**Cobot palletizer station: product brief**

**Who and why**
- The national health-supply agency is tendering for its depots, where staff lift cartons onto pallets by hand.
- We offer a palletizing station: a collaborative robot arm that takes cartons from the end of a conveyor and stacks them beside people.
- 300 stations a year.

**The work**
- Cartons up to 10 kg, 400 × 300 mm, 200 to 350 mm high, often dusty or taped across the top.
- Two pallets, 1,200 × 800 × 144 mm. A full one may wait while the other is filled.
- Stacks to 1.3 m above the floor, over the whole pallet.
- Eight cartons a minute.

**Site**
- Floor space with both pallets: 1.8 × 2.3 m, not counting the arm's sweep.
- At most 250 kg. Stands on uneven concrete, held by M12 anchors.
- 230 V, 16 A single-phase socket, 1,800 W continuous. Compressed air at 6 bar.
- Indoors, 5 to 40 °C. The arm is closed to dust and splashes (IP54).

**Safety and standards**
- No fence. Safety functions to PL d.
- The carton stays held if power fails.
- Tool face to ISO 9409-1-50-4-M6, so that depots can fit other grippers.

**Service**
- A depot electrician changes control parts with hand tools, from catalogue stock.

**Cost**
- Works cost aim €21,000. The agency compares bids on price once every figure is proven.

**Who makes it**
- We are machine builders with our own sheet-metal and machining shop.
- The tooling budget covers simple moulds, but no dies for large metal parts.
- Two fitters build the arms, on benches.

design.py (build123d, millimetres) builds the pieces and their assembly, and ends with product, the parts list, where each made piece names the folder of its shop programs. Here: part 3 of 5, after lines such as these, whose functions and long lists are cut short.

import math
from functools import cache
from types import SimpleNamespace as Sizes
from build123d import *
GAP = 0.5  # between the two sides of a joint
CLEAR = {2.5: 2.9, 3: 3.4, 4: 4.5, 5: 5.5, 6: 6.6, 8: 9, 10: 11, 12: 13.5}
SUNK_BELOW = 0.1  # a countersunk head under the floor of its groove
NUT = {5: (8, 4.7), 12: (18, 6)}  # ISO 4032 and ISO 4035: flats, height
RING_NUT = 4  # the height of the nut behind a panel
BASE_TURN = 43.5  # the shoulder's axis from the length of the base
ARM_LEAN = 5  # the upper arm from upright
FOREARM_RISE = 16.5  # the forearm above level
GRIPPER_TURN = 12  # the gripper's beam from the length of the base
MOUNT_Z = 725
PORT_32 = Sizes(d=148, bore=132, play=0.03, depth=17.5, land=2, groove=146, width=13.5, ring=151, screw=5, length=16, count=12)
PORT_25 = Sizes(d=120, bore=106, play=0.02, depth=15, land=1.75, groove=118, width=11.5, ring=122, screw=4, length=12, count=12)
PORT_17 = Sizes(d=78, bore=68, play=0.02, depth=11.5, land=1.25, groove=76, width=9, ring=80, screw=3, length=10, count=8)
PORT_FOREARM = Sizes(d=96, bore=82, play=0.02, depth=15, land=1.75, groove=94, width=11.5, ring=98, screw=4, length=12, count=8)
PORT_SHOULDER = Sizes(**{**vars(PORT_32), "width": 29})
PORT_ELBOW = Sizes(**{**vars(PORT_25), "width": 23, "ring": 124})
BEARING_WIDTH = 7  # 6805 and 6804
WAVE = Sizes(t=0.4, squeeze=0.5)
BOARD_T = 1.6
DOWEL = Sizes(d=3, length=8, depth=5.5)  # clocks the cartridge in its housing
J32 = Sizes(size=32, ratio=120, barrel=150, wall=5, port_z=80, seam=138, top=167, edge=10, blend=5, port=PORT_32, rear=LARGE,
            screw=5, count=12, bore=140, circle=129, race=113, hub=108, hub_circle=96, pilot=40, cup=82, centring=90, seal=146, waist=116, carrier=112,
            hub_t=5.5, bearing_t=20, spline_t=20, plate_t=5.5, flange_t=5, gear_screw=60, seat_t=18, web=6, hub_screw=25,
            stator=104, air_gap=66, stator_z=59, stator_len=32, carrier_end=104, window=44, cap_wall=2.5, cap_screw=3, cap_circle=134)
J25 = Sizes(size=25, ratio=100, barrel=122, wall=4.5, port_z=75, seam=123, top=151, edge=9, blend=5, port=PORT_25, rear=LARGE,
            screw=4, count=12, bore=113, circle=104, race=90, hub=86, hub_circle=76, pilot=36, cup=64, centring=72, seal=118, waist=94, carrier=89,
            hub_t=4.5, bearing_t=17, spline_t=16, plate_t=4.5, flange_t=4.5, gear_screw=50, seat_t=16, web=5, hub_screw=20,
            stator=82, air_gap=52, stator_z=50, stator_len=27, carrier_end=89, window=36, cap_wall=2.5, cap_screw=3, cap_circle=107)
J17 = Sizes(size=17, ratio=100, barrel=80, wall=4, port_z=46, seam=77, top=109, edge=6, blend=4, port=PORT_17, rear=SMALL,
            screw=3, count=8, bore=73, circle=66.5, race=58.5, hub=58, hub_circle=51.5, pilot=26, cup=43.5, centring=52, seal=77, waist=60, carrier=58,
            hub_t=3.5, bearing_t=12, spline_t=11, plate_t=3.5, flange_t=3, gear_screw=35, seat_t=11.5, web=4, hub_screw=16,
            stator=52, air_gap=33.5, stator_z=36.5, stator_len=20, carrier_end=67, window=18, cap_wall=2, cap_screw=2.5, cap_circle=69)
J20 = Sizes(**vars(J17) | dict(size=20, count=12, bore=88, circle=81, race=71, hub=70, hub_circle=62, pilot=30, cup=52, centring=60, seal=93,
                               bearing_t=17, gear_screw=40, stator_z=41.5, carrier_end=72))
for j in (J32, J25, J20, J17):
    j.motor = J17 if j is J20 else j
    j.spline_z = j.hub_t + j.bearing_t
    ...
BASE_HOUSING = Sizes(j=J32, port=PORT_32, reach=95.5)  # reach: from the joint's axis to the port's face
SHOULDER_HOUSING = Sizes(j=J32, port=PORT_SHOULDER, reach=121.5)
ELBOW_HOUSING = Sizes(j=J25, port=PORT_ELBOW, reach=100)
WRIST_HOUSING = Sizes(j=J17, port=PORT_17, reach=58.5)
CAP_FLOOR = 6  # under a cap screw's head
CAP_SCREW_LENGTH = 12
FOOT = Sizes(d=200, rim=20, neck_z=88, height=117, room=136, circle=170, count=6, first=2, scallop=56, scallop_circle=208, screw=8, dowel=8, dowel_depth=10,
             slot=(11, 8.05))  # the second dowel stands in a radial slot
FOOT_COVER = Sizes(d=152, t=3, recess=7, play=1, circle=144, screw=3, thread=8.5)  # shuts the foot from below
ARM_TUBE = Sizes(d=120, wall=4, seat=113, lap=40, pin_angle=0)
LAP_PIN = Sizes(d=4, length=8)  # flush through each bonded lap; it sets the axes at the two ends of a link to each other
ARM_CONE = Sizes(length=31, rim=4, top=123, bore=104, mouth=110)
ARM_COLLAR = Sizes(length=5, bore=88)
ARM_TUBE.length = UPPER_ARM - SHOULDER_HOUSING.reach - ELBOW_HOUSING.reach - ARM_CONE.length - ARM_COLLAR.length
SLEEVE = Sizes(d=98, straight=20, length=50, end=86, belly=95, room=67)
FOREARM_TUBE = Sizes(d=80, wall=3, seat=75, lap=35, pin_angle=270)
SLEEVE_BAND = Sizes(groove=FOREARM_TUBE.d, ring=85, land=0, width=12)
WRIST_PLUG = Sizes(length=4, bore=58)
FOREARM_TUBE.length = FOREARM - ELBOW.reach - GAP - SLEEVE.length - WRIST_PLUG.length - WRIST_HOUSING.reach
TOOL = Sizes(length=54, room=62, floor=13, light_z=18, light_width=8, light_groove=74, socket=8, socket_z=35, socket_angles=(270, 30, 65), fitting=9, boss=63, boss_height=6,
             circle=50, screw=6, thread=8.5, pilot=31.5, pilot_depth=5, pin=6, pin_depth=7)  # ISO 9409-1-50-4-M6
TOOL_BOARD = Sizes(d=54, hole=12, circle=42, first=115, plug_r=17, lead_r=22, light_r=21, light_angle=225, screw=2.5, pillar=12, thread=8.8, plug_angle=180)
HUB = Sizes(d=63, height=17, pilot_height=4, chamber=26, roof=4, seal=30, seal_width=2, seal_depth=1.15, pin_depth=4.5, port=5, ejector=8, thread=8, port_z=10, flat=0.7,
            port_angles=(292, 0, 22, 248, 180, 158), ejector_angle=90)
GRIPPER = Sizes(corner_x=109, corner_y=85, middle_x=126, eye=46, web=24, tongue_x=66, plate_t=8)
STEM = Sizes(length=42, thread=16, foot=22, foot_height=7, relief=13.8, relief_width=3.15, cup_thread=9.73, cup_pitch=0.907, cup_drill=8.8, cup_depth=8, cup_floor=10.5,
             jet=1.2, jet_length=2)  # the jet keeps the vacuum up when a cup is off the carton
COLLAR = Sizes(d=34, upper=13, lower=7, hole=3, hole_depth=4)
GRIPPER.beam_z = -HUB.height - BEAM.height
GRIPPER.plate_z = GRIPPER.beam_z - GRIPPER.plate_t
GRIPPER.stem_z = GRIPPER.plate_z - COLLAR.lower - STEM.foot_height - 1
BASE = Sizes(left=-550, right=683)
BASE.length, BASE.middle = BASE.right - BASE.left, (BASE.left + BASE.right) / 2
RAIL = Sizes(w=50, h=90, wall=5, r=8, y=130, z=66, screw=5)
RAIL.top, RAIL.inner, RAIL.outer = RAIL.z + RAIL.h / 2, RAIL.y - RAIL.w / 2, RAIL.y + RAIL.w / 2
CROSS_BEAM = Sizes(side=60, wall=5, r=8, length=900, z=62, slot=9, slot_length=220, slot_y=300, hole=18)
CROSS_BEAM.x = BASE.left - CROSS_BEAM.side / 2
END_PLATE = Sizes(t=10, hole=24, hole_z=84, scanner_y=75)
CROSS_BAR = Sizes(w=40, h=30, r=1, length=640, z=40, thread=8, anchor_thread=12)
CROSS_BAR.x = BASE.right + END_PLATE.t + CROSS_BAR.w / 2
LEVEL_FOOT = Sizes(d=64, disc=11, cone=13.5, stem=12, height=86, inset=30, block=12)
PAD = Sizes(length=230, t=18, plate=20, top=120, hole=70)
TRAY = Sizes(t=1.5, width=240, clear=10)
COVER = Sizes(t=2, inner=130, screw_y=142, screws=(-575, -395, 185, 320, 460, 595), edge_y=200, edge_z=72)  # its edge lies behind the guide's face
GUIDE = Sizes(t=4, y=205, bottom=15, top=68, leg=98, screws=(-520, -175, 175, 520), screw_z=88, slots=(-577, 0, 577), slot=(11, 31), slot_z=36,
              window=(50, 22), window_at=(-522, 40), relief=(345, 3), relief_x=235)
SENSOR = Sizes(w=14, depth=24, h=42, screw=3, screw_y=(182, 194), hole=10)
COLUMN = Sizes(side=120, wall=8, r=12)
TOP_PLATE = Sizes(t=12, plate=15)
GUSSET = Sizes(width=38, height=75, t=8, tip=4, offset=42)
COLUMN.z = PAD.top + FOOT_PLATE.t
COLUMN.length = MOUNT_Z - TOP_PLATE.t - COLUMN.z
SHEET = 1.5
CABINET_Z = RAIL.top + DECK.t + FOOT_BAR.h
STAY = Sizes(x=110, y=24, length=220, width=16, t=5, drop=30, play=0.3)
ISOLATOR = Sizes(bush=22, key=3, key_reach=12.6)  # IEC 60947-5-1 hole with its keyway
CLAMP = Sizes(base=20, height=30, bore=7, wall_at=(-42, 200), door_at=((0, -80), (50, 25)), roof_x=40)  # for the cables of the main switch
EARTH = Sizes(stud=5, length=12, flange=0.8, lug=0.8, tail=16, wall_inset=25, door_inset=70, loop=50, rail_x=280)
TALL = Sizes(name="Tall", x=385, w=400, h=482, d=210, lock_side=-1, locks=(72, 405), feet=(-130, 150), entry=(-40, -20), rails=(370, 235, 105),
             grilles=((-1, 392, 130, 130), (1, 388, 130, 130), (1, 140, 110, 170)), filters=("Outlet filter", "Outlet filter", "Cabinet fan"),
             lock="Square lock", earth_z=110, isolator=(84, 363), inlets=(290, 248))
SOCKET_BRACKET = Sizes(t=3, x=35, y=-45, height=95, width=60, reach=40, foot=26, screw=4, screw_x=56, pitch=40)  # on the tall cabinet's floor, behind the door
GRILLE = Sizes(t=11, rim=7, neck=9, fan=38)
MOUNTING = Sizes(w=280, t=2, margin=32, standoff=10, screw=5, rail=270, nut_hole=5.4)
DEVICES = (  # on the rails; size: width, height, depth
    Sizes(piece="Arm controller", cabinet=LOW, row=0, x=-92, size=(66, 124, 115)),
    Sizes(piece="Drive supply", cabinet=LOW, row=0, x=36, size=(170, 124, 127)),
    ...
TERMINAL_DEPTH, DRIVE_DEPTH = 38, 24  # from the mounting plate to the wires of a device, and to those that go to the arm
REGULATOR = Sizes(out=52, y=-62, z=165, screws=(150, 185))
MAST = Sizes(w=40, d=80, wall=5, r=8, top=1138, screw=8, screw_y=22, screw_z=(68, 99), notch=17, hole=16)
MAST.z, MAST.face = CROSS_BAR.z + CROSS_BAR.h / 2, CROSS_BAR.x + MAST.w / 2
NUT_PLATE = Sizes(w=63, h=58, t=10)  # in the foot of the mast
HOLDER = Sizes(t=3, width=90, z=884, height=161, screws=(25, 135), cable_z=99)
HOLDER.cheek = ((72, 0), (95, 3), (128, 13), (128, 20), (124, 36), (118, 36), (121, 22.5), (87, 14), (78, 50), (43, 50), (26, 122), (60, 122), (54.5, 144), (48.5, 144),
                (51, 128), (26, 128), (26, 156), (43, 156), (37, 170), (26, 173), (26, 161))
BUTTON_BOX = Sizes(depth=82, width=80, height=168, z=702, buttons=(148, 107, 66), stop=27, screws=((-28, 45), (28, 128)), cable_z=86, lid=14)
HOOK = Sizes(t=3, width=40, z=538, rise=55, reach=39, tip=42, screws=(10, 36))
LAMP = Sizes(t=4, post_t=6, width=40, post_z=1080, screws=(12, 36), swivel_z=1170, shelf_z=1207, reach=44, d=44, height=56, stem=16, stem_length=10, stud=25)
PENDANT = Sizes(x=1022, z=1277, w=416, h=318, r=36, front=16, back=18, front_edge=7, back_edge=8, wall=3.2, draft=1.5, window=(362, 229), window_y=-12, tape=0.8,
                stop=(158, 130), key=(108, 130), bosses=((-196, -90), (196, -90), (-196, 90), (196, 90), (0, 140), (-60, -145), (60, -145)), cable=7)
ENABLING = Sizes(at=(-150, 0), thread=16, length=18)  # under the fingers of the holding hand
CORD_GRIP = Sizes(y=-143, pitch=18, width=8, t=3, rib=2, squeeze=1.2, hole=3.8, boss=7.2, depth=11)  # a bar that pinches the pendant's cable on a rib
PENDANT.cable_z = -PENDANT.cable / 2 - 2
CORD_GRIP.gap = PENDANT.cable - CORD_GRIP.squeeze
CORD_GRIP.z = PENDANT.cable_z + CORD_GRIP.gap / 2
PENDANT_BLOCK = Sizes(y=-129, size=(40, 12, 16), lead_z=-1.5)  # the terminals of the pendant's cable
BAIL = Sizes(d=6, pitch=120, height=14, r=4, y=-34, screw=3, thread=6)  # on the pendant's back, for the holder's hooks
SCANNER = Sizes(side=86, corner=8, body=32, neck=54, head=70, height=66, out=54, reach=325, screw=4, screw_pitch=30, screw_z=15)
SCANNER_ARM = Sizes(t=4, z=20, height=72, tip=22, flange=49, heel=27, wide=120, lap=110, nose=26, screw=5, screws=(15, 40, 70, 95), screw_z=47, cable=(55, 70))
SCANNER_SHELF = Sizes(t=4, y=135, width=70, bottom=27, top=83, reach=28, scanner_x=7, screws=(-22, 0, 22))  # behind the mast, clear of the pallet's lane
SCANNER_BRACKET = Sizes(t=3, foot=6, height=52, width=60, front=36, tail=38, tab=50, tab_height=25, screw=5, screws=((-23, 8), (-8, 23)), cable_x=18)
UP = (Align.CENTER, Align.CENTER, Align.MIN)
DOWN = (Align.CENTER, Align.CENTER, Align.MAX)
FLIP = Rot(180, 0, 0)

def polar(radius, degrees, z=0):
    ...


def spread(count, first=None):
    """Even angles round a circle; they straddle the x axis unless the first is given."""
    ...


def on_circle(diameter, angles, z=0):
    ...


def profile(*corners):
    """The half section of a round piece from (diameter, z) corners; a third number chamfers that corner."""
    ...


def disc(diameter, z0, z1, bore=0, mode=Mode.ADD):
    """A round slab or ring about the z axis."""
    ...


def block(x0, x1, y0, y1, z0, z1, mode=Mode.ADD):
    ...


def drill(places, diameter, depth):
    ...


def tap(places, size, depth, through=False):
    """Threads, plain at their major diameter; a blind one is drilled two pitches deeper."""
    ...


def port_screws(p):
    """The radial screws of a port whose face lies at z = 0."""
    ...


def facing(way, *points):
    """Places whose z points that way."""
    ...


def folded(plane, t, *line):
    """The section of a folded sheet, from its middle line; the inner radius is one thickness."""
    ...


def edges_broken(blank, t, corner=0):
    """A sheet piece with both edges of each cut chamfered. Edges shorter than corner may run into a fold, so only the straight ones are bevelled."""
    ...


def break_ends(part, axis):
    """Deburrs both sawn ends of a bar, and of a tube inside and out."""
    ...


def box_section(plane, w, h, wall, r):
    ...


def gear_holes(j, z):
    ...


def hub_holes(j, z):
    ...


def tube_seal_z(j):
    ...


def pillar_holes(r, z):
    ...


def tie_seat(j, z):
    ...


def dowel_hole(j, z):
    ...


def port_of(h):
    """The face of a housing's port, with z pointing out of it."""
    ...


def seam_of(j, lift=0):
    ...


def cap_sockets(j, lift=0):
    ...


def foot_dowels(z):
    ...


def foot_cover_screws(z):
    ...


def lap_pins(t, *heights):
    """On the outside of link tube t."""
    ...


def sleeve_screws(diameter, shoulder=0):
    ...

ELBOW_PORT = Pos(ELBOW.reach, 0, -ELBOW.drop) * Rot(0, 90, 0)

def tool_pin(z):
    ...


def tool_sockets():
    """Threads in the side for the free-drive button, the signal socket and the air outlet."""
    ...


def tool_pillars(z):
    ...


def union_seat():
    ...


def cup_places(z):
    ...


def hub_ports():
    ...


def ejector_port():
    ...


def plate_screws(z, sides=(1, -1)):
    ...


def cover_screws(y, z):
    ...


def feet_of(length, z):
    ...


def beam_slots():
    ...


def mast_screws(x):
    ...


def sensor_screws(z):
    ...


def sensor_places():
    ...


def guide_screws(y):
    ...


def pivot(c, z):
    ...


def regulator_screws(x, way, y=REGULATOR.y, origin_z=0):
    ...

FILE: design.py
def filter_grille(width, height, fan=False):
    """Louvres over a filter mat; two barbed arms snap into the wall."""
    g = GRILLE
    w, h = width - 2 * g.rim - 0.4, height - 2 * g.rim - 0.4
    with BuildPart() as grille:
        with BuildSketch():
            RectangleRounded(width, height, 5)
        extrude(amount=g.t)
        with BuildSketch():
            RectangleRounded(w - 8, h, 3)
        extrude(amount=-g.fan if fan else -g.neck)
        for side in (1, -1):
            block(side * (w / 2 - 1), side * w / 2, -10, 10, 0, -g.neck)
            with BuildSketch(Plane.XZ) as barb:
                Polygon((side * (w / 2 - 0.5), -SHEET - 0.1), (side * (w / 2 + 0.7), -SHEET - 0.1), (side * w / 2, -g.neck), (side * (w / 2 - 0.5), -g.neck), align=None)
            extrude(barb.sketch, 10, both=True)
        with BuildSketch(Plane.XY.offset(g.t)):
            with GridLocations(0, 11, 1, int((h - 8) / 11)):
                Rectangle(w - 16, 6)
        extrude(amount=-g.t - g.fan, mode=Mode.SUBTRACT)
        if fan:
            disc(min(w, h) - 14, -g.fan, -10, 40, Mode.SUBTRACT)
    return grille.part


def isolator_handle():
    """A yellow plate on an M22 bush, with a key against turning."""
    with BuildPart() as plate:
        with BuildSketch():
            RectangleRounded(52, 52, 3)
        extrude(amount=8)
        disc(ISOLATOR.bush, -12, 0)
        block(-ISOLATOR.key / 2, ISOLATOR.key / 2, 0, ISOLATOR.key_reach, 0.1 - SHEET, 0)
        disc(8, -12, 8, mode=Mode.SUBTRACT)
    return plate.part


def isolator_knob():
    with BuildPart() as knob:
        revolve(profile((0, -26), (7.9, -26), (7.9, 8), (38, 8), (36, 18, 2), (0, 18)), Axis.Z)
        block(-4, 4, -17, 17, 18, 32)
    return knob.part


def isolator_switch():
    """Screws onto the bush from behind the door."""
    with BuildPart() as switch:
        block(-25, 25, -30, 30, -SHEET - 48, -SHEET)
        disc(22, -14, 0, mode=Mode.SUBTRACT)
        disc(8, -28, 0, mode=Mode.SUBTRACT)
    return switch.part


def din_rail():
    """EN 60715, 35 x 7.5; it lies on y = 0 and stands toward -y."""
    with BuildPart() as rail:
        with BuildSketch(Plane.YZ):
            half = [(0, 13.5), (-6.5, 13.5), (-6.5, 17.5), (-7.5, 17.5), (-7.5, 12.5), (-1, 12.5)]
            Polygon(*half, *((y, -z) for y, z in half[::-1]), align=None)
        extrude(amount=MOUNTING.rail / 2, both=True)
        drill(facing((0, -1, 0), *((x, -1, 0) for x in (8 - MOUNTING.rail / 2, MOUNTING.rail / 2 - 8))), CLEAR[4], 1)
    return rail.part


def din_device(piece):
    """A case that clips on the rail, with a terminal step above and below."""
    width, height, depth = next(d.size for d in DEVICES if d.piece == piece)
    with BuildPart() as device:
        block(-width / 2, width / 2, -depth, -7.5, -height / 2 + 10, height / 2 - 10)
        block(-width / 2, width / 2, -0.7 * depth, -7.5, -height / 2, height / 2)
        for side in (1, -1):
            block(-8, 8, -20, -7.5, side * 16.5, side * 20, Mode.SUBTRACT)
            with BuildSketch(Plane.YZ) as latch:
                Polygon(*((y, side * z) for y, z in ((-20, 17.5), (-6.4, 17.5), (-6.4, 16.9), (-3.5, 17.7), (-3.5, 18.7), (-20, 18.7))[::side]), align=None)
            extrude(latch.sketch, 7, both=True)
    return device.part


def grommet(hole, wall, bore):
    with BuildPart() as part:
        revolve(profile((bore, 2), (hole + 4, 2), (hole + 4, 0), (hole, 0), (hole, -wall), (hole + 1.5, -wall), (hole - 1, -wall - 3), (bore, -wall - 3)), Axis.Z)
    return part.part


def edge_bush(hole, length):
    """Drawn at its free size, a little over its hole."""
    bore, outside = hole - 1.5, 1.03 * hole
    with BuildPart() as part:
        revolve(profile((bore, 1.5), (hole + 4, 1.5), (hole + 4, 0), (outside, 0), (outside, -length, 0.4), (bore, -length)), Axis.Z)
    return part.part


def filter_regulator():
    """Knob, body with its foot toward -x, inlet coupling, bowl and drain; the origin is the middle of the body."""
    out = REGULATOR.out
    with BuildPart() as unit:
        revolve(profile((0, -131), (14, -131), (16, -121), (24, -119), (42, -110), (42, -33), (44, -33), (44, 30), (30, 34), (30, 72, 2), (0, 72)), Axis.Z)
        block(-23, 23, -22, 22, -30, 26)
        block(-out, -22, -14, 14, -24, 29)
        with Locations(*facing((1, 0, 0), (22, 0, 2))):
            Cylinder(12, 32, align=UP)
        with Locations(*facing((0, -1, 0), (0, -21, -4))):
            Cylinder(18, 14, align=UP)
        drill(facing((1, 0, 0), (54, 0, 2.5)), 6, out + 54)
        drill(regulator_screws(-out, -1, 0, REGULATOR.z), 5, 10)
    return unit.part


# ================================================================ mast: the pieces on its face have that face at x = 0
def mast_face_threads():
    """Size, y and z of each thread in the face toward the operator."""
    holder = [(5, y, HOLDER.z + z) for z in HOLDER.screws for y in (-20, 20)]
    gland = [(MAST.hole, 0, HOLDER.z + HOLDER.cable_z)]
    return holder + gland + [(4, y, BUTTON_BOX.z + z) for y, z in BUTTON_BOX.screws] + [(5, 0, HOOK.z + z) for z in HOOK.screws]


def mast_face_holes():
    """Diameter and z of the holes for the button box's cable and for the lamp's post."""
    return [(MAST.hole, BUTTON_BOX.z + BUTTON_BOX.cable_z), *((CLEAR[5], LAMP.post_z + z) for z in LAMP.screws)]


def mast_foot_screws():
    return facing((-1, 0, 0), *((x, y, z - MAST.z) for x, y, z in mast_screws(-MAST.w / 2)))


def mast_foot_hole():
    return facing((-1, 0, 0), (-MAST.w / 2, 0, END_PLATE.hole_z - MAST.z))


def make_mast():
    m = MAST
    with BuildPart() as mast:
        extrude(box_section(Plane.XY, m.w, m.d, m.wall, m.r), m.top - m.z)
        break_ends(mast, Axis.Z)
        with BuildSketch(Plane.XZ):
            with Locations((0, m.top - m.z)):
                SlotOverall(2 * m.notch, m.notch, rotation=90)
        extrude(amount=m.d / 2, mode=Mode.SUBTRACT)
        drill(mast_foot_screws(), CLEAR[m.screw], m.wall + 1)
        drill(mast_foot_hole(), END_PLATE.hole, m.wall + 1)
        for size, y, z in mast_face_threads():
            tap(facing((1, 0, 0), (m.w / 2, y, z - m.z)), size, m.wall + 1, through=True)
        for diameter, z in mast_face_holes():
            drill(facing((1, 0, 0), (m.w / 2, 0, z - m.z)), diameter, m.wall + 1)
    return mast.part


def nut_plate_threads():
    return [Pos(y, z - MAST.z, NUT_PLATE.t) for _, y, z in mast_screws(0)]


def make_nut_plate():
    """Welded into the mast's foot: it takes the screws' pull to the corners of the tube."""
    n = NUT_PLATE
    with BuildPart() as plate:
        with BuildSketch():
            RectangleRounded(n.w, n.h, 3, align=(Align.CENTER, Align.MIN))
        extrude(amount=n.t)
        tap(nut_plate_threads(), MAST.screw, n.t, through=True)
        drill([Pos(0, END_PLATE.hole_z - MAST.z, n.t)], END_PLATE.hole, n.t)
    return plate.part


def holder_screws():
    return facing((1, 0, 0), *((HOLDER.t, y, z - HOLDER.z) for _, y, z in mast_face_threads()[:4]))


def make_pendant_holder():
    """The back of the holder; a cheek is welded to each edge."""
    h = HOLDER
    with BuildPart() as holder:
        block(0, h.t, h.t - h.width / 2, h.width / 2 - h.t, 0, h.height)
        drill(holder_screws(), CLEAR[5], h.t)
        drill(facing((1, 0, 0), (h.t, 0, h.cable_z)), MAST.hole + 0.5, h.t)
    return holder.part


def make_holder_cheek():
    """A cradle and two hooks."""
    with BuildPart() as cheek:
        with BuildSketch(Plane.XZ):
            Polygon((0, 0), *HOLDER.cheek, (0, HOLDER.height), align=None)
        extrude(amount=HOLDER.t)
    return cheek.part


def hook_screws():
    return facing((1, 0, 0), *((HOOK.t, 0, z) for z in HOOK.screws))


def make_cable_hook():
    h, half = HOOK, HOOK.t / 2
    with BuildPart() as hook:
        extrude(folded(Plane.XZ, h.t, (half, 0), (half, h.rise), (h.reach - half, h.rise), (h.reach - half, h.rise + h.tip)), h.width / 2, both=True)
        drill(hook_screws(), CLEAR[5], h.t)
    return hook.part


def post_holes(heights):
    return facing((1, 0, 0), *((0, 0, z) for z in heights))


def make_lamp_post():
    """Stands inside the mast, against the wall at x = 0."""
    swivel = LAMP.swivel_z - LAMP.post_z
    with BuildPart() as post:
        with BuildSketch(Plane.YZ):
            Rectangle(LAMP.width, swivel, align=(Align.CENTER, Align.MIN))
            with Locations((0, swivel)):
                Circle(LAMP.width / 2)
        extrude(amount=-LAMP.post_t)
        tap(post_holes(LAMP.screws), 5, LAMP.post_t, through=True)
        tap(post_holes([swivel]), 6, LAMP.post_t, through=True)
    return post.part


def lamp_seat():
    return [Pos(-LAMP.reach / 2, 0, LAMP.shelf_z - LAMP.swivel_z)]

def make_lamp_bracket():
    """Swivels on the post; the origin is its pivot."""
    half, top = LAMP.t / 2, LAMP.shelf_z - LAMP.swivel_z
    with BuildPart() as bracket:
        extrude(folded(Plane.XZ, LAMP.t, (-half, -16), (-half, top - half), (-LAMP.reach + 4, top - half)), LAMP.width / 2, both=True)
        drill(post_holes([0]), CLEAR[6], LAMP.t)
        drill(lamp_seat(), LAMP.stem + 0.5, LAMP.t)
    return bracket.part


def signal_lamp():
    with BuildPart() as lamp:
        Cylinder(LAMP.d / 2, LAMP.height, align=UP)
        fillet(lamp.edges().sort_by(Axis.Z)[-1], 19)
        disc(LAMP.stem, -LAMP.stem_length, 0)
    return lamp.part


def clamp_knob():
    with BuildPart() as knob:
        revolve(profile((0, -LAMP.stud), (6, -LAMP.stud), (6, 0), (40, 0, 3), (36, 8), (20, 13), (0, 14)), Axis.Z)
        with Locations(*on_circle(48, spread(6), 0)):
            Cylinder(6, 12, align=UP, mode=Mode.SUBTRACT)
    return knob.part


def box_buttons(heights):
    return facing((1, 0, 0), *((BUTTON_BOX.depth, 0, z) for z in heights))


def box_screws(x):
    return facing((1, 0, 0), *((x, y, z) for y, z in BUTTON_BOX.screws))


def button_box():
    b = BUTTON_BOX
    with BuildPart() as box:
        with BuildSketch(Plane.YZ):
            RectangleRounded(b.width, b.height, 6, align=(Align.CENTER, Align.MIN))
        extrude(amount=b.depth)
        with BuildSketch(Plane.YZ.offset(b.depth - b.lid)):  # the seam of its lid
            with Locations((0, b.height / 2)):
                Rectangle(b.width + 2, b.height + 2)
                RectangleRounded(b.width - 1.2, b.height - 1.2, 5.4, mode=Mode.SUBTRACT)
        extrude(amount=1, mode=Mode.SUBTRACT)
        block(3, b.depth - 4, -21, 21, 3, b.height - 3, Mode.SUBTRACT)
        drill(box_buttons((*b.buttons, b.stop)), 22, 4)
        drill(box_screws(b.depth), 9, b.depth - 4)
        drill(box_screws(4), CLEAR[4], 4)
        drill(facing((1, 0, 0), (3, 0, b.cable_z)), MAST.hole, 3)
    return box.part


def stop_button(diameter):
    """A mushroom on an M22 bush."""
    with BuildPart() as button:
        revolve(profile((0, -22), (22, -22), (22, 0), (27, 0), (27, 9), (diameter, 10), (diameter, 22, 3), (0, 23)), Axis.Z)
    return button.part


# ================================================================ pendant: z points out of the screen, the shells part at z = 0
def pendant_body(depth, edge, wall=0):
    """One shell's outside, or with a wall its hollow, from z = 0 to depth."""
    p = PENDANT
    with BuildPart() as body:
        with BuildSketch():
            RectangleRounded(p.w - 2 * wall, p.h - 2 * wall, p.r - wall)
        extrude(amount=depth - math.copysign(wall, depth), taper=p.draft)
        fillet(body.faces().sort_by(Axis.Z)[-1 if depth > 0 else 0].edges(), edge - wall)
    return body.part


def pendant_bosses(z):
    return [Pos(x, y, z) for x, y in PENDANT.bosses]


def front_openings():
    """The window, and the holes for the stop button and the key."""
    p = PENDANT
    with BuildPart() as openings:
        with BuildSketch(Plane.XY.offset(p.front - p.wall)):
            with Locations((0, p.window_y)):
                RectangleRounded(*p.window, 2)
            with Locations(p.stop):
                Circle(22.3 / 2)
            with Locations(p.key):
                Circle(16.2 / 2)
        extrude(amount=p.wall, taper=-2)
    return openings.part


def make_pendant_front():
    p = PENDANT
    with BuildPart() as shell:
        add(pendant_body(p.front, p.front_edge))
        add(pendant_body(p.front, p.front_edge, p.wall), mode=Mode.SUBTRACT)
        add(front_openings(), mode=Mode.SUBTRACT)
        with Locations(*pendant_bosses(0)):
            Cone(3.6, 3.8, p.front - p.wall + 0.5, align=UP)
            Cone(1.45, 1.35, p.front - p.wall - 0.5, align=UP, mode=Mode.SUBTRACT)
    return shell.part


WELL_FLOOR = 3


def bail_screws(z):
    return [Pos(side * BAIL.pitch / 2, BAIL.y, z) for side in (1, -1)]


def pendant_bail():
    b, back = BAIL, -PENDANT.back
    with BuildPart() as bail:
        with BuildLine() as path:
            FilletPolyline(*((side * b.pitch / 2, b.y, back - out) for side in (1, -1) for out in (0, b.height - b.d / 2)[::side]), radius=b.r)
        with BuildSketch(bail_screws(back)[0]):
            Circle(b.d / 2)
        sweep(path=path.line)
        drill(bail_screws(back), b.screw, b.thread)
    return bail.part


def back_openings():
    """The wells of the screws and the holes for the bail and the enabling switch."""
    p = PENDANT
    with BuildPart() as wells:
        with Locations(*bail_screws(p.wall - p.back)):
            Cone(1.7, 1.6, p.wall, align=DOWN)
        with Locations((*ENABLING.at, p.wall - p.back)):
            Cone(ENABLING.thread / 2 + 0.2, ENABLING.thread / 2 + 0.1, p.wall, align=DOWN)
        with Locations(*pendant_bosses(0)):
            Cylinder(1.95, WELL_FLOOR, align=DOWN)
        with Locations(*pendant_bosses(-WELL_FLOOR)):
            Cone(4.1, 3.7, p.back, align=DOWN)
    return wells.part


def cable_notch(length=10):
    p = PENDANT
    with BuildPart() as notch:
        with BuildSketch(Plane.XZ.offset(p.h / 2 - 8)):
            Trapezoid(p.cable + 5, p.cable + 4, 86.5, rotation=180, align=(Align.CENTER, Align.MIN))
        extrude(amount=length)
    return notch.part


def cord_grip_screws(z):
    return [Pos(side * CORD_GRIP.pitch / 2, CORD_GRIP.y, z) for side in (1, -1)]


def cord_grip():
    g = CORD_GRIP
    with BuildPart() as bar:
        with BuildSketch(Plane.XY.offset(g.z)):
            with Locations((0, g.y)):
                SlotCenterToCenter(g.pitch, g.width)
        extrude(amount=g.t)
        drill(cord_grip_screws(g.z + g.t), g.hole, g.t)
    return bar.part


def make_pendant_back():
    p, g = PENDANT, CORD_GRIP
    floor = p.wall / 2 - p.back
    with BuildPart() as posts:
        with Locations(*pendant_bosses(0)):
            Cone(6, 5.6, p.back, align=DOWN)
        add(pendant_body(-p.back, p.back_edge, p.wall / 2), mode=Mode.INTERSECT)
    with BuildPart() as shell:
        add(pendant_body(-p.back, p.back_edge))
        add(pendant_body(-p.back, p.back_edge, p.wall), mode=Mode.SUBTRACT)
        add(posts.part)
        with BuildSketch(Plane.XY.offset(floor)):  # the cord grip's rib and bosses
            with Locations((0, g.y)):
                Rectangle(g.pitch, g.rib)
        extrude(amount=g.z - g.gap - floor, taper=1)
        with Locations(*cord_grip_screws(g.z)):
            Cone(g.boss / 2 + 0.2, g.boss / 2, g.z - floor, align=DOWN)
            Cone(1.35, 1.45, g.depth, align=DOWN, mode=Mode.SUBTRACT)
        add(back_openings(), mode=Mode.SUBTRACT)
        add(cable_notch(), mode=Mode.SUBTRACT)
    return shell.part


def strain_relief():
    """A rubber sleeve that seals round the cable and eases its bend, shut in by the two shells; drawn with its free bore."""
    p, wall, neck = PENDANT, -PENDANT.h / 2, PENDANT.cable / 2 + 1.8
    with BuildPart() as sleeve:
        block(-neck, neck, wall - 3, wall + 7, -p.cable - 4, 0)
        block(-9, 9, wall + p.wall + 0.8, wall + 8, -p.cable - 4, 0)
        block(-7.5, 7.5, wall - 3, wall - 0.1, -p.cable - 4, 0)
        drill(facing((0, 1, 0), (0, wall + 8, p.cable_z)), p.cable - 0.4, 11)
    return sleeve.part


def display_tape():
    """An elastic bond round the window."""
    w, h = PENDANT.window
    with BuildPart() as tape:
        with BuildSketch():
            Rectangle(w + 12, h + 12)
            Rectangle(w, h, mode=Mode.SUBTRACT)
        extrude(amount=PENDANT.tape)
    return tape.part


def touch_display():
    """Glass, panel, and the controller behind it."""
    p, (w, h) = PENDANT, PENDANT.window
    with BuildPart() as display:
        with BuildSketch():
            RectangleRounded(w - 0.6, h - 0.6, 2)
        extrude(amount=p.tape + p.wall - 0.4)
        block(-w / 2 - 6, w / 2 + 6, -h / 2 - 6, h / 2 + 6, -9, 0)
        block(-50, 50, -h / 2 + 20, 10, -24, -9)
    return display.part


def pendant_terminals():
    with BuildPart() as part:
        Box(*PENDANT_BLOCK.size, align=UP)
    return part.part


# ================================================================ scanners: drawn for the front left; the cross member's outer face is x = 0 and its end y = 0
def scanner_place(hand=1):
    """Under the middle of a scanner, on its arm; x points away from the corner."""
    return Pos(-SCANNER.out, -hand * SCANNER.reach, SCANNER_ARM.z + SCANNER_ARM.t) * Rot(0, 0, 180 + 45 * hand)


def bracket_screws(hand, z):
    return [Pos(x, hand * y, z) for x, y in SCANNER_BRACKET.screws]


def scanner_arm_screws(hand):
    return facing((-1, 0, 0), *((-SCANNER_ARM.t, hand * y, SCANNER_ARM.screw_z) for y in SCANNER_ARM.screws))


def scanner_arm():
    a, half = SCANNER_ARM, SCANNER_ARM.t / 2
    tip, top = -SCANNER.reach - a.nose, a.z + a.height
    with BuildPart() as arm:
        extrude(folded(Plane.XZ.offset(-a.lap), a.t, (-half, top), (-half, a.z + half), (-a.flange, a.z + half)), a.lap - tip, dir=(0, -1, 0))
        with BuildSketch(Plane.YZ):
            Polygon((tip, a.z + a.tip), (0, top), (tip, top), align=None)
        extrude(amount=-a.t, dir=(1, 0, 0), mode=Mode.SUBTRACT)
        with BuildSketch(Plane.XY.offset(a.z)):
            Polygon((-a.flange, tip + a.wide), (-a.heel, 0), (-a.heel, a.lap), (-a.flange, a.lap), align=None)
        extrude(amount=a.t, mode=Mode.SUBTRACT)
        drill(scanner_arm_screws(1), CLEAR[a.screw], a.t)
        drill(facing((-1, 0, 0), (-a.t, *a.cable)), SENSOR.hole, a.t)
        drill([scanner_place() * place for place in bracket_screws(1, 0)], CLEAR[SCANNER_BRACKET.screw], a.t)
    return arm.part


def mirrored_scanner_arm():
    with BuildPart() as arm:
        add(scanner_arm())
        mirror(about=Plane.XZ, mode=Mode.REPLACE)
    return arm.part


def make_scanner_arm():
    return edges_broken(scanner_arm(), SCANNER_ARM.t)


def make_mirrored_scanner_arm():
    return edges_broken(mirrored_scanner_arm(), SCANNER_ARM.t)


def shelf_place():
    """Under the middle of the third scanner."""
    return Pos(SCANNER_SHELF.scanner_x, 0, SCANNER_SHELF.top) * Rot(0, 0, 45)


def shelf_screws():
    return facing((1, 0, 0), *((SCANNER_SHELF.t, y, CROSS_BAR.z) for y in SCANNER_SHELF.screws))


def make_scanner_shelf():
    """Screwed to the cross bar's outer face, and folded back over the bar."""
    s, half = SCANNER_SHELF, SCANNER_SHELF.t / 2
    with BuildPart() as shelf:
        extrude(folded(Plane.XZ, s.t, (half, s.bottom), (half, s.top - half), (-s.reach, s.top - half)), s.width / 2, both=True)
        drill(shelf_screws(), CLEAR[SCANNER_ARM.screw], s.t)
        drill([shelf_place() * place for place in bracket_screws(1, 0)], CLEAR[SCANNER_BRACKET.screw], s.t)
    return shelf.part


def scanner_screws(y, z):
    return [place for side in (1, -1) for place in facing((0, side, 0), *((x, side * y, z + SCANNER.screw_z) for x in (-SCANNER.screw_pitch / 2, SCANNER.screw_pitch / 2)))]


def make_scanner_foot():
    """Has threads for a left and for a right arm. It is welded to the bracket, since a brake can't fold so deep a C"""
    b = SCANNER_BRACKET
    with BuildPart() as foot:
        block(-b.tail, b.front + b.t / 2, -b.width / 2, b.width / 2, 0, b.foot)
        chamfer(foot.edges().filter_by(Axis.Z).group_by(Axis.X)[0], 10)
        tap(bracket_screws(1, b.foot) + bracket_screws(-1, b.foot), b.screw, b.foot, through=True)
    return foot.part


def make_scanner_bracket():
    """Upright and shelf, with a tab for each side of the scanner."""
    b, half, side = SCANNER_BRACKET, SCANNER_BRACKET.t / 2, SCANNER.side / 2 + 0.2
    shelf = b.height - half
    with BuildPart() as bracket:
        extrude(folded(Plane.XZ, b.t, (b.front, b.foot), (b.front, shelf), (-b.tab / 2, shelf)), b.width / 2, both=True)
        extrude(folded(Plane.YZ, b.t, (-side - half, shelf + b.tab_height), (-side - half, shelf), (side + half, shelf), (side + half, shelf + b.tab_height)), b.tab / 2, both=True)
        drill(scanner_screws(side + b.t, b.height), CLEAR[SCANNER.screw], b.t)
        drill([Pos(b.cable_x, 0, b.height)], SENSOR.hole, b.t)
    return bracket.part


def scanner_body():
    s = SCANNER
    with BuildPart() as body:
        with BuildSketch():
            Rectangle(s.side + 0.4, s.side + 0.4)
            chamfer(vertices(), s.corner)
        extrude(amount=s.body)
        chamfer(body.faces().sort_by(Axis.Z)[0].edges().filter_by(Axis.X), 3)
        drill(scanner_screws(s.side / 2 + 0.2, 0), s.screw, 8)
    return body.part


def scanner_window():
    s = SCANNER
    with BuildPart() as window:
        revolve(profile((0, s.body), (s.neck, s.body), (s.neck, s.body + 4), (s.head, s.height - 6), (s.head, s.height, 1.5), (0, s.height)), Axis.Z)
    return window.part


# ================================================================ where each copy sits, and the order in which it goes in
PLACES, BODIES, JOINS, JOINTS, STOPS, LOOPS, COUPLES, DRIVES = {}, {"station": []}, [], [], [], [], [], []
X, Y, Z = Vector(1, 0, 0), Vector(0, 1, 0), Vector(0, 0, 1)
TURNED = Rot(0, 0, 180)


def xyz(vector):
    return [round(v, 4) + 0.0 for v in vector]


def axis_of(place):
    return Plane(place).z_dir


def new_copy(piece, place, body="station"):
    PLACES.setdefault(piece, []).append(place)
    name = f"{piece}-{len(PLACES[piece])}"
    BODIES.setdefault(body, []).append(name)
    return name


def put(steps, names, move=None, **words):
    """One step; move leads from their place to the outside."""
    steps.append({"put": names, **({"from": xyz(move.normalized()), "travel": round(move.length)} if move else {}), **words})


def fit(steps, piece, places, move=None, body="station", join=None, **words):
    """Copies of a piece, and their steps; a number as move is measured along the z of each place."""
    places = places if isinstance(places, list) else [places]
    names, batches = [new_copy(piece, place, body) for place in places], {}
    for name, place in zip(names, places):
        way = axis_of(place) * move if isinstance(move, (int, float)) else move
        batches.setdefault(tuple(xyz(way)) if way else (), []).append(name)
        if join:
            JOINS.append([name, *join])
    for way, batch in batches.items():
        put(steps, batch, Vector(way) if way else None, **words)
    return names[0]


def fit_group(steps, name, group, move=None, **words):
    steps.append({"group": name, "steps": group})
    put(steps, ["@" + name], move, **words)


def hinge(name, parent, child, at, **words):
    JOINTS.append({"name": name, "type": "hinge", "on": parent, "moves": child, "at": xyz(at.position), "axis": xyz(axis_of(at)), **words})


def within(frame, places, turn=Location()):
    return [frame * place * turn for place in places]


# ---------------------------------------------------------------- the arm's frames: each joint's has its origin on the output face, and z toward the cap
def behind(h):
    """From the face of a housing's port to the housing."""
    return port_of(h).inverse()


CLEAR_OF = Pos(0, 0, GAP)
FOOT_AT = Pos(0, 0, MOUNT_Z)
FOOT_COVER_AT = FOOT_AT * Pos(0, 0, FOOT_COVER.recess - FOOT_COVER.t)
BASE_FLANGE_AT = FOOT_AT * Pos(0, 0, FOOT.height) * CLEAR_OF
BASE_AT = BASE_FLANGE_AT * Rot(0, 0, 180 + BASE_TURN)
SHOULDER_FLANGE_AT = BASE_AT * port_of(BASE_HOUSING) * CLEAR_OF
SHOULDER_AT = SHOULDER_FLANGE_AT * Rot(0, 0, 180 - ARM_LEAN)
UPPER_ARM_AT = SHOULDER_AT * port_of(SHOULDER_HOUSING)
COLLAR_AT = UPPER_ARM_AT * Pos(0, 0, ARM_CONE.length + ARM_TUBE.length + ARM_COLLAR.length) * FLIP
ELBOW_AT = COLLAR_AT * behind(ELBOW_HOUSING)
ELBOW_FLANGE_AT = ELBOW_AT * Rot(0, 0, 90 + ARM_LEAN + FOREARM_RISE)
BEND_AT = ELBOW_FLANGE_AT * CLEAR_OF.inverse()
FOREARM_AT = BEND_AT * ELBOW_PORT * CLEAR_OF
PLUG_AT = FOREARM_AT * Pos(0, 0, SLEEVE.length + FOREARM_TUBE.length + WRIST_PLUG.length) * Rot(0, 180, 0)
WRIST_AT = PLUG_AT * behind(WRIST_HOUSING)
WRIST_FLANGE_AT = WRIST_AT * Rot(0, 0, FOREARM_RISE - 90)
HAND_AT = WRIST_FLANGE_AT * CLEAR_OF.inverse() * behind(WRIST_HOUSING)
HAND_FLANGE_AT = Pos(HAND_AT.position) * Rot(0, 0, -GRIPPER_TURN)
TOOL_AT = HAND_FLANGE_AT * CLEAR_OF.inverse()
GRIPPER_AT = TOOL_AT * Pos(0, 0, -TOOL.length)

FULL_TURNS = (-360, 360)
ELBOW_BENT = 90 - ARM_LEAN - FOREARM_RISE
LINKS = ("station", "turret", "upper arm", "elbow", "forearm", "wrist", "hand")
# case: the link that holds the motor; out: the link on the output flange; torques in N m at the joint, speed in degrees a second
# A joint's rated torque is its motor's, times the ratio, times the gear's efficiency of 0.75.
AXES = (
    Sizes(name="base", j=J32, at=BASE_AT, flange_at=BASE_FLANGE_AT, case="turret", out="station", range=FULL_TURNS, rated=280, peak=430, speed=120),
    Sizes(name="shoulder", j=J32, at=SHOULDER_AT, flange_at=SHOULDER_FLANGE_AT, case="upper arm", out="turret", range=FULL_TURNS, rated=280, peak=430, speed=120),
    Sizes(name="elbow", j=J25, at=ELBOW_AT, flange_at=ELBOW_FLANGE_AT, case="upper arm", out="elbow", range=(ELBOW_BENT - 160, ELBOW_BENT + 160), rated=120, peak=200, speed=180),
    Sizes(name="forearm roll", j=J20, at=FOREARM_AT, flange_at=FOREARM_AT, case="forearm", out="elbow", range=FULL_TURNS, rated=31, peak=55, speed=180),
    Sizes(name="wrist pitch", j=J17, at=WRIST_AT, flange_at=WRIST_FLANGE_AT, case="forearm", out="wrist", range=FULL_TURNS, rated=31, peak=55, speed=180),
    Sizes(name="tool roll", j=J17, at=HAND_AT, flange_at=HAND_FLANGE_AT, case="wrist", out="hand", range=FULL_TURNS, rated=31, peak=55, speed=180),
)


# ---------------------------------------------------------------- a joint, built on the bench
def motor_steps(a):
    """The cartridge. The rotor is built on its shaft first, and guided into the stator on a mandrel; then shield and reducer follow."""
    j, r, size, motor, turning = a.j, a.j.rear, a.j.size, a.j.motor.size, a.name + " rotor"
    along, motor_at, steps, rotor_set = axis_of(a.at) * j.top, a.at * Pos(0, 0, j.stator_z - j.motor.stator_z), [], []
    front, rear = ([new_copy(f"{r.name} bearing {part} ring", a.at * Pos(0, 0, z), body) for part, body in (("inner", turning), ("outer", a.case))]
                   for z in (j.front_bearing_z, j.rear_bearing_z))
    shaft = fit(rotor_set, f"Rotor shaft {motor}", motor_at, body=turning)
    magnets = fit(rotor_set, f"Rotor {motor}", motor_at, -along, turning, (shaft, "glue"))
    put(rotor_set, front, -along)
    put(rotor_set, rear, along)
    carrier = fit(steps, f"Motor carrier {size}", a.at, body=a.case)
    fit(steps, f"{r.name} wave spring", a.at * Pos(0, 0, j.rear_bearing_z + BEARING_WIDTH - WAVE.squeeze / 2), -along, a.case)
    coils = fit(steps, f"Stator {motor}", motor_at, -along, a.case, (carrier, "glue"))
    fit_group(steps, a.name + " rotor set", rotor_set, -along)
    shield = fit(steps, f"Motor shield {size}", a.at, -along, a.case, (front[1], "press"))
    # The rear bearing's outer ring is bonded while the wave spring presses on it; shield and carrier stay clamped together until it has set.
    JOINS.extend([[rear[1], carrier, "glue"], [rear[0], shaft, "press"], [front[0], shaft, "press"]])
    fit(steps, f"{r.name} shaft seal", a.at * Pos(0, 0, j.plate_z), -along, a.case, (shield, "press"))
    generator, cup = new_copy(f"Wave generator {size}", a.at, turning), new_copy(f"Flexspline {size}", a.flange_at, a.out)
    put(steps, [generator, new_copy(f"Tube seal {size}", a.at * Pos(0, 0, tube_seal_z(j)), turning), cup, new_copy(f"Circular spline {size}", a.at, a.case),
                new_copy(f"Output bearing outer ring {size}", a.at, a.case), new_copy(f"Output bearing inner ring {size}", a.flange_at, a.out)], -along)
    JOINS.append([generator, shaft, "glue"])
    parent, child = sorted((a.case, a.out), key=LINKS.index)
    hinge(a.name, parent, child, a.at, range=list(a.range))
    hinge(turning, a.case, turning, a.at)
    COUPLES.append({"follows": turning, "drive": a.name, "ratio": j.ratio if a.case == child else -j.ratio, "between": [generator, cup], "unit": True})
    DRIVES.append({"joint": a.name, "by": [coils, magnets], "rated": a.rated, "peak": a.peak, "speed": a.speed, "brake": True})
    return steps, shaft


def joint_steps(a, housing, flange):
    """Cartridge and flange go in at the front of the housing; brake, encoders and board at the back."""
    j, r, size, turning = a.j, a.j.rear, a.j.size, a.name + " rotor"
    along, output, steps = axis_of(a.at) * j.top, [], []
    a.housing = fit(steps, housing, a.at, body=a.case)
    fit(steps, "Cartridge dowel", within(a.at, dowel_hole(j, j.seat_z + DOWEL.depth - DOWEL.length)), -along, a.case, (a.housing, "press"))
    cartridge, shaft = motor_steps(a)
    fit_group(steps, a.name + " cartridge", cartridge, -along)
    fit(steps, f"Socket screw M{j.screw}x{j.gear_screw}", within(a.at, gear_holes(j, j.hub_t), FLIP), -along, a.case)
    fit(steps, f"Output seal {size}", a.at, -along, a.case, (a.housing, "press"))
    plate = fit(output, flange, a.flange_at, body=a.out)
    tube = fit(output, f"Cable tube {size}", a.flange_at, along, a.out, (plate, "press"))
    fit(output, f"{r.name} cable bush", a.flange_at * Pos(0, 0, -j.web), -along, a.out, (plate, "glue"))
    fit_group(steps, a.name + " output", output, -along)
    fit(steps, f"Socket screw M{j.screw}x{j.hub_screw}", within(a.flange_at, hub_holes(j, -j.web), FLIP), -along, a.out)
    fit(steps, f"{j.loom.name} cable tie", within(a.flange_at, tie_seat(j, -j.web), FLIP), -along, a.out)
    back = a.at * Pos(0, 0, j.carrier_end)
    kind = "Elbow" if j is J25 else r.name
    put(steps, [new_copy(f"{kind} brake", back, a.case), new_copy(f"{kind} brake disc", back, turning)], along)
    fit(steps, f"{r.name} pillar", within(back, pillar_holes(r, r.ear)), along, a.case)
    # The code rings are set in a retaining compound of medium strength: they come off with a puller, and free brake and flange.
    # Each joint's zero is measured on the finished arm and kept on its board.
    fit(steps, f"{r.name} motor encoder ring", a.at * Pos(0, 0, j.ring_z), along, turning, (shaft, "glue"))
    fit(steps, f"{r.name} output encoder ring", a.flange_at * Pos(0, 0, j.inner_ring_z), along, a.out, (tube, "glue"))
    reader = fit(steps, f"{r.name} encoder reader", a.at * Pos(0, 0, j.reader_z), along, a.case)
    fit(steps, f"{r.name} tube bush", a.at * Pos(0, 0, j.reader_z), along, a.case, (reader, "glue"))
    fit(steps, f"{r.name} board spacer", within(a.at, pillar_holes(r, j.reader_z + BOARD_T)), along, a.case)
    board = fit(steps, f"{r.name} drive board", a.at * Pos(0, 0, j.board_z), along, a.case)
    fit(steps, f"Socket screw M{r.pillar_screw}x{r.board_screw}", within(a.at, pillar_holes(r, j.board_z + BOARD_T)), along, a.case)
    # The grip is slit to each hole; it is closed round the lines and pressed home once they are drawn through. Its slits aren't drawn
    fit(steps, f"{kind} cable grip", a.at * Pos(0, 0, j.board_z), along, a.case, (board, "snap"))
    return steps


def close_port(steps, p, at, body, band):
    """The radial screws, and the rubber ring that has waited beside its groove and is now slid over them."""
    fit(steps, f"Countersunk screw M{p.screw}x{p.length}", within(at, port_screws(p)), 2 * p.length, body)
    fit(steps, band, at, body=body, in_place="threaded")  # stretched over the port's land


def close_cap(steps, a):
    j = a.j
    fit(steps, f"Gasket {j.size}", a.at * seam_of(j).location, axis_of(a.at) * j.top, a.case)
    fit(steps, f"Cap {j.size}", a.at, j.top, a.case)
    fit(steps, f"Socket screw M{j.cap_screw}x{CAP_SCREW_LENGTH}", within(a.at, cap_sockets(j, CAP_FLOOR)), j.top, a.case)


def tool_steps():
    steps, floor = [], TOOL.floor - TOOL.length
    head = fit(steps, "Tool head", TOOL_AT, body="hand")
    fit(steps, "Light strip", TOOL_AT * Pos(0, 0, -TOOL.light_z - TOOL.light_width), body="hand", join=(head, "glue"), in_place="wound")
    for piece, place in zip(("Free-drive button", "Tool socket", "Air outlet"), tool_sockets()):
        fit(steps, piece, TOOL_AT * place, 30, "hand")
    fit(steps, "Rotary union", within(TOOL_AT, union_seat()), TOOL.length, "hand")
    fit(steps, "Tool pillar", within(TOOL_AT, tool_pillars(floor)), TOOL.length, "hand")
    fit(steps, "Tool board", TOOL_AT * Pos(0, 0, floor + TOOL_BOARD.pillar), TOOL.length, "hand")
    fit(steps, "Socket screw M2.5x6", within(TOOL_AT, tool_pillars(floor + TOOL_BOARD.pillar + BOARD_T)), TOOL.length, "hand")
    return steps


EJECTOR_AT = GRIPPER_AT * ejector_port()[0] * Rot(0, 0, 90)


def gripper_steps():
    steps, g, at = [], GRIPPER, GRIPPER_AT
    hub = fit(steps, "Gripper hub", at, body="hand")
    fit(steps, "Tool pin", within(at, tool_pin(-HUB.pin_depth)), 30, "hand", (hub, "press"))
    fit(steps, "Ejector", EJECTOR_AT, 30, "hand")
    fit(steps, "Push-in fitting", within(at, hub_ports()), 20, "hand")
    fit(steps, "O-ring", at * Pos(0, 0, HUB.seal_depth / 2 - HUB.height), -20, "hand")
    fit(steps, "Gripper beam", at * Pos(0, 0, g.beam_z), -40, "hand")
    fit(steps, "Cup plate", within(at * Pos(0, 0, g.plate_z), (Location(), TURNED)), -40, "hand")
    fit(steps, "Socket screw M5x20", within(at, plate_screws(g.plate_z), FLIP), 40, "hand")
    fit(steps, "Lower collar", within(at, cup_places(g.plate_z - COLLAR.lower)), -40, "hand")
    fit(steps, "Cup stem", within(at, cup_places(g.stem_z)), -60, "hand")
    fit(steps, "Upper collar", within(at, cup_places(g.beam_z)), 60, "hand")
    fit(steps, "Push-in fitting", within(at, cup_places(g.stem_z + STEM.length)), 40, "hand")
    fit(steps, "Suction cup", within(at, cup_places(g.stem_z)), -40, "hand")
    return steps


def bond_in(steps, piece, at, shoulder, tube, t, body):
    """A link's end goes into its tube with adhesive, and the pin goes in before that sets."""
    end = fit(steps, piece, at, -100, body, (tube, "glue"))
    fit(steps, "Lap pin", within(at, lap_pins(t, shoulder + t.lap / 2), Pos(0, 0, -LAP_PIN.length)), 30, body, (end, "press"))


def arm_steps():
    """From the foot outward; the finished leads are drawn through as it grows, tied, and plugged in from above. The caps go on last."""
    steps, (base, shoulder, elbow, roll, pitch, spin) = [], AXES
    fit(steps, "Foot", FOOT_AT)
    fit_group(steps, "base joint", joint_steps(base, "Base housing", "Output flange 32"), Z * 60)
    close_port(steps, PORT_32, FOOT_AT * Pos(0, 0, FOOT.height), "station", "Joint ring 32")
    cover = []
    fit(cover, "Foot cover", FOOT_COVER_AT)
    fit(cover, "Arm gland", FOOT_COVER_AT * FLIP, 30)
    fit(cover, "Ring nut M20", FOOT_COVER_AT * Pos(0, 0, FOOT_COVER.t), 30)
    fit_group(steps, "foot cover", cover, Z * -30)
    fit(steps, "Socket screw M3x10", within(FOOT_COVER_AT, foot_cover_screws(0)), 30)
    fit_group(steps, "shoulder joint", joint_steps(shoulder, "Shoulder housing", "Output flange 32"), axis_of(SHOULDER_AT) * 60)
    close_port(steps, PORT_32, BASE_AT * port_of(BASE_HOUSING), "turret", "Joint ring 32")
    link = []
    tube = fit(link, "Upper arm tube", UPPER_ARM_AT * Pos(0, 0, ARM_CONE.length), body="upper arm")
    bond_in(link, "Arm cone", UPPER_ARM_AT, ARM_CONE.length, tube, ARM_TUBE, "upper arm")
    bond_in(link, "Arm collar", COLLAR_AT, ARM_COLLAR.length, tube, ARM_TUBE, "upper arm")
    fit_group(steps, "upper arm", link, axis_of(UPPER_ARM_AT) * 60)
    close_port(steps, PORT_SHOULDER, UPPER_ARM_AT, "upper arm", "Shoulder band")
    fit_group(steps, "elbow joint", joint_steps(elbow, "Elbow housing", "Output flange 25"), axis_of(UPPER_ARM_AT) * 60)
    close_port(steps, PORT_ELBOW, COLLAR_AT, "upper arm", "Elbow band")
    fit(steps, "Elbow bend", BEND_AT, -60, "elbow")
    close_port(steps, PORT_25, BEND_AT, "elbow", "Joint ring 25")
    fit_group(steps, "forearm joint", joint_steps(roll, "Forearm sleeve", "Forearm flange"), axis_of(FOREARM_AT) * 60)
    close_port(steps, PORT_FOREARM, BEND_AT * ELBOW_PORT, "elbow", "Forearm ring")
    link = []
    tube = fit(link, "Forearm tube", FOREARM_AT * Pos(0, 0, SLEEVE.length), body="forearm")
    bond_in(link, "Wrist plug", PLUG_AT, WRIST_PLUG.length, tube, FOREARM_TUBE, "forearm")
    fit_group(steps, "forearm", link, axis_of(FOREARM_AT) * 100)
    fit(steps, "Countersunk screw M3x8", within(FOREARM_AT, sleeve_screws(FOREARM_TUBE.d - 2 * SUNK_BELOW, SLEEVE.length)), 20, "forearm")
    fit(steps, "Sleeve band", FOREARM_AT * Pos(0, 0, SLEEVE.length + SLEEVE_BAND.width), body="forearm", join=(tube, "press"), in_place="threaded")
    fit_group(steps, "wrist joint", joint_steps(pitch, "Wrist housing", "Output flange 17"), axis_of(FOREARM_AT) * 60)
    close_port(steps, PORT_17, PLUG_AT, "forearm", "Joint ring 17")
    fit_group(steps, "hand joint", joint_steps(spin, "Wrist housing", "Output flange 17"), axis_of(WRIST_AT) * -60)
    close_port(steps, PORT_17, HAND_AT * port_of(WRIST_HOUSING), "wrist", "Joint ring 17")
    fit_group(steps, "tool head", tool_steps(), Z * -60)
    close_port(steps, PORT_17, TOOL_AT, "hand", "Joint ring 17")
    for a in (base, shoulder, elbow, pitch, spin):
        close_cap(steps, a)
    return steps


# ---------------------------------------------------------------- the station
SIDES = [Pos(BASE.middle, 0, 0) * turn for turn in (Location(), TURNED)]  # front and rear
BEAM_AT, BAR_AT = Pos(CROSS_BEAM.x, 0, CROSS_BEAM.z), Pos(CROSS_BAR.x, 0, CROSS_BAR.z)
BEAM_FACE, BAR_FACE = CROSS_BEAM.x - CROSS_BEAM.side / 2, CROSS_BAR.x + CROSS_BAR.w / 2
SCANNER_CORNERS = ((Pos(BEAM_FACE, -CROSS_BEAM.length / 2, 0), 1), (Pos(BEAM_FACE, CROSS_BEAM.length / 2, 0), -1))
SHELF_AT = Pos(BAR_FACE, SCANNER_SHELF.y, 0)
PENDANT_AT = Plane((PENDANT.x, 0, PENDANT.z), x_dir=X, z_dir=-Y).location
LAMP_AT = Pos(MAST.face - MAST.wall + LAMP.t, 0, LAMP.swivel_z)
SOCKET_BRACKET_AT = Pos(TALL.x + SOCKET_BRACKET.x, SOCKET_BRACKET.y, CABINET_Z + SHEET)
ARM_SOCKET_AT = SOCKET_BRACKET_AT * Pos(0, 0, SOCKET_BRACKET.height) * FLIP
RAIL_EARTH_AT = Plane((EARTH.rail_x, -RAIL.inner, RAIL.z), x_dir=X, z_dir=Y).location


def fit_earth(steps, place, metal, way_out, body="station"):
    """The last weld before the coat is a stud, which is kept bare; then the wire's lug goes under a nut."""
    path = [xyz(axis_of(place) * 60), xyz(way_out)]
    fit(steps, "Earth stud", place, body=body, join=(metal, "weld"), path=path)
    fit(steps, "Earth lug", place * Pos(0, 0, EARTH.flange), body=body, path=path)
    fit(steps, "Earth nut", place * Pos(0, 0, EARTH.flange + EARTH.lug), body=body, path=path)

def base_steps():
    """The welded frame on its feet, with the pallet guides."""
    steps = []
    pad = fit(steps, "Pedestal pad", Pos(0, 0, PAD.top - PAD.t))
    rails = [fit(steps, "Base rail", side * Pos(0, -RAIL.y, RAIL.z), Plane(side).y_dir * -60, join=(pad, "weld")) for side in SIDES]
    tray = fit(steps, "Cable tray", Pos(BASE.middle, 0, RAIL.z - RAIL.h / 2 - TRAY.t), -30)
    beam = fit(steps, "Cross beam", BEAM_AT, X * -60)
    plate = fit(steps, "End plate", Plane((BASE.right, 0, RAIL.z), x_dir=Y, z_dir=X).location, 60)
    JOINS.extend([end, rail, "weld"] for end in (tray, beam, plate) for rail in rails)
    bar = fit(steps, "Cross bar", BAR_AT, X * 60, join=(plate, "weld"))
    blocks = within(BEAM_AT, feet_of(CROSS_BEAM.length, -CROSS_BEAM.side / 2 - LEVEL_FOOT.block))
    fit(steps, "Foot block", blocks, -30, join=(beam, "weld"))
    fit_earth(steps, RAIL_EARTH_AT, rails[0], Z * RAIL.h)
    for x, y in beam_slots():
        top = BEAM_AT * Pos(x, y, CROSS_BEAM.side / 2)
        fit(steps, "Slot nut", top * Pos(0, 0, -CROSS_BEAM.wall), Y * y)
        fit(steps, "Button screw M8x12", top, 30)
    seats = blocks + within(BAR_AT, feet_of(CROSS_BAR.length, -CROSS_BAR.h / 2))
    fit(steps, "Lock nut M12", [seat * Pos(0, 0, -NUT[LEVEL_FOOT.stem][1]) for seat in seats], -30)
    fit(steps, "Levelling foot", [Pos(seat.position.X, seat.position.Y, 0) for seat in seats], -100)
    for side, rail in zip(SIDES, rails):
        for way in (1, -1):
            mouths = facing((0, way, 0), *((x, way * RAIL.w / 2 - RAIL.y, GUIDE.slot_z) for x in GUIDE.slots[::2]))
            fit(steps, "Edge bush", within(side, mouths), 60, join=(rail, "press"))
    fit(steps, "Edge bush", facing(-X, (BASE.right, END_PLATE.scanner_y, END_PLATE.hole_z)), 40, join=(plate, "press"))
    fit(steps, "Beam bush", facing(X, (BASE.left, 0, CROSS_BEAM.z)), 40, join=(beam, "press"))
    for name, side in zip(("front", "rear"), SIDES):
        guide, outward = [], Plane(side).y_dir * -80
        fit(guide, "Pallet guide", side)
        fit(guide, "Pallet sensor", within(side, sensor_places()), -outward)
        fit(guide, "Socket screw M3x10", within(side, sensor_screws(GUIDE.top)), 50)
        fit_group(steps, name + " guide", guide, outward)
        fit(steps, "Button screw M5x10", within(side, guide_screws(-RAIL.outer - GUIDE.t)), 80)
        fit(steps, "Side cover", side * Pos(0, 0, RAIL.top), 60)
        fit(steps, "Button screw M5x10", within(side, cover_screws(-COVER.screw_y, RAIL.top + COVER.t)), 30)
    return steps


def pedestal_steps():
    steps = []
    plate = fit(steps, "Foot plate", Pos(0, 0, PAD.top))
    column = fit(steps, "Column", Pos(0, 0, COLUMN.z), 60, join=(plate, "weld"))
    for angle in spread(4, 0):
        for side in (1, -1):
            place = Rot(0, 0, angle) * Pos(COLUMN.side / 2, side * GUSSET.offset + GUSSET.t / 2, COLUMN.z) * Rot(90, 0, 0)
            JOINS.append([fit(steps, "Gusset", place, polar(60, angle), join=(column, "weld")), plate, "weld"])
    top = fit(steps, "Top plate", Pos(0, 0, MOUNT_Z - TOP_PLATE.t), 60, join=(column, "weld"))
    fit(steps, "Foot dowel", foot_dowels(MOUNT_Z - TOP_PLATE.t), 40, join=(top, "press"))
    return steps


def mast_steps():
    steps, face = [], lambda z: Pos(MAST.face, 0, z)
    mast = fit(steps, "Mast", Pos(CROSS_BAR.x, 0, MAST.z))
    fit(steps, "Nut plate", Plane((CROSS_BAR.x - MAST.w / 2 + MAST.wall, 0, MAST.z), x_dir=Y, z_dir=X).location, Z * -80, join=(mast, "weld"))
    holder = []
    back = fit(holder, "Pendant holder", face(HOLDER.z))
    fit(holder, "Holder cheek", [face(HOLDER.z) * Pos(0, y, 0) for y in (HOLDER.t - HOLDER.width / 2, HOLDER.width / 2)], X * 150, join=(back, "weld"))
    fit_group(steps, "holder", holder, X * 60)
    fit(steps, "Button screw M5x10", within(face(HOLDER.z), holder_screws()), 150)
    fit(steps, "Cable gland", facing(X, (MAST.face + HOLDER.t, 0, HOLDER.z + HOLDER.cable_z)), 150)
    fit(steps, "Button box", face(BUTTON_BOX.z), X * 60)
    through_button = [[20, 0, 0], [0, 0, BUTTON_BOX.buttons[-1] - BUTTON_BOX.cable_z], [BUTTON_BOX.depth, 0, 0]]
    fit(steps, "Mast bush", facing(X, (MAST.face + 3, 0, BUTTON_BOX.z + BUTTON_BOX.cable_z)), join=(mast, "press"), path=through_button)
    fit(steps, "Socket screw M4x10", within(face(BUTTON_BOX.z), box_screws(4)), 120)
    fit(steps, "Push button", within(face(BUTTON_BOX.z), box_buttons(BUTTON_BOX.buttons)), 40)
    fit(steps, "Stop button", within(face(BUTTON_BOX.z), box_buttons([BUTTON_BOX.stop])), 40)
    fit(steps, "Cable hook", face(HOOK.z), X * 60)
    fit(steps, "Button screw M5x10", within(face(HOOK.z), hook_screws()), 60)
    fit(steps, "Lamp post", face(LAMP.post_z) * Pos(-MAST.wall, 0, 0), Z * 100)
    fit(steps, "Button screw M5x10", within(face(LAMP.post_z), post_holes(LAMP.screws)), 40)
    lamp = []
    fit(lamp, "Lamp bracket", LAMP_AT)
    fit(lamp, "Signal lamp", within(LAMP_AT, lamp_seat()), 40)
    fit(lamp, "Ring nut M16", within(LAMP_AT * Pos(0, 0, -LAMP.t - RING_NUT), lamp_seat()), -60)
    fit_group(steps, "lamp", lamp, Z * 100)
    fit(steps, "Clamp knob", within(LAMP_AT, post_holes([0])), 40)
    return steps


def pendant_steps():
    steps, p, at = [], PENDANT, PENDANT_AT
    front = fit(steps, "Pendant front", at)
    behind_window = at * Pos(0, p.window_y, p.front - p.wall - p.tape)
    tape = fit(steps, "Display tape", behind_window, -60, join=(front, "glue"))
    fit(steps, "Touch display", behind_window, -60, join=(tape, "glue"))
    for button, size, spot in (("Stop button", 22, p.stop), ("Key switch", 16, p.key)):
        fit(steps, button, at * Pos(*spot, p.front), 60)
        fit(steps, f"Ring nut M{size}", at * Pos(*spot, p.front - p.wall - RING_NUT), -60)
    back = []
    shell = fit(back, "Pendant back", at)
    fit(back, "Strain relief", at, 40)
    fit(back, "Pendant bail", at, -40)
    fit(back, "Socket screw M3x8", within(at, bail_screws(p.wall - p.back)), 40)
    fit(back, "Enabling switch", at * Pos(*ENABLING.at, -p.back) * FLIP, 40)
    fit(back, "Ring nut M16", at * Pos(*ENABLING.at, p.wall - p.back), 40)
    fit(back, "Pendant terminals", at * Pos(0, PENDANT_BLOCK.y, p.wall - p.back), 40, join=(shell, "glue"))
    fit(back, "Cord grip", at, 40)
    fit(back, "Tapping screw", within(at, cord_grip_screws(CORD_GRIP.z + CORD_GRIP.t)), 40)
    fit_group(steps, "pendant back", back, Y * 60)
    fit(steps, "Tapping screw", within(at, pendant_bosses(-WELL_FLOOR), FLIP), 60)
    return steps


def cabinet_at(c):
    return Pos(c.x, 0, CABINET_Z)


def plate_face(c):
    return c.d / 2 - MOUNTING.standoff - MOUNTING.t


def mains_clamps():
    """On the tall cabinet's wall, twice on its door, and under its roof: the cables bend between them."""
    c, (x, z) = TALL, TALL.isolator
    spots = (((c.w / 2 - SHEET, *CLAMP.wall_at), Z, -X), *(((x + dx, SHEET - c.d / 2, z + dz), Z, Y) for dx, dz in CLAMP.door_at),
             ((CLAMP.roof_x, plate_face(c) - TERMINAL_DEPTH, c.h - SHEET), X, -Z))
    return [cabinet_at(c) * Plane(point, x_dir=along, z_dir=way).location for point, along, way in spots]


def hinge_place(c, top, inward):
    """On the door's pivot, so far in from its top or bottom flange, with x along the shut door."""
    return cabinet_at(c) * pivot(c, c.h - SHEET - inward if top else SHEET + inward) * Rot(0, 90 - 90 * c.lock_side, 0)


def stay_place(c, x, y, down=0):
    """Measured from the door's pivot, and down from the seat of the stay's lug."""
    return cabinet_at(c) * pivot(c, c.h - STAY.drop - down) * Pos(c.lock_side * x, y, 0)
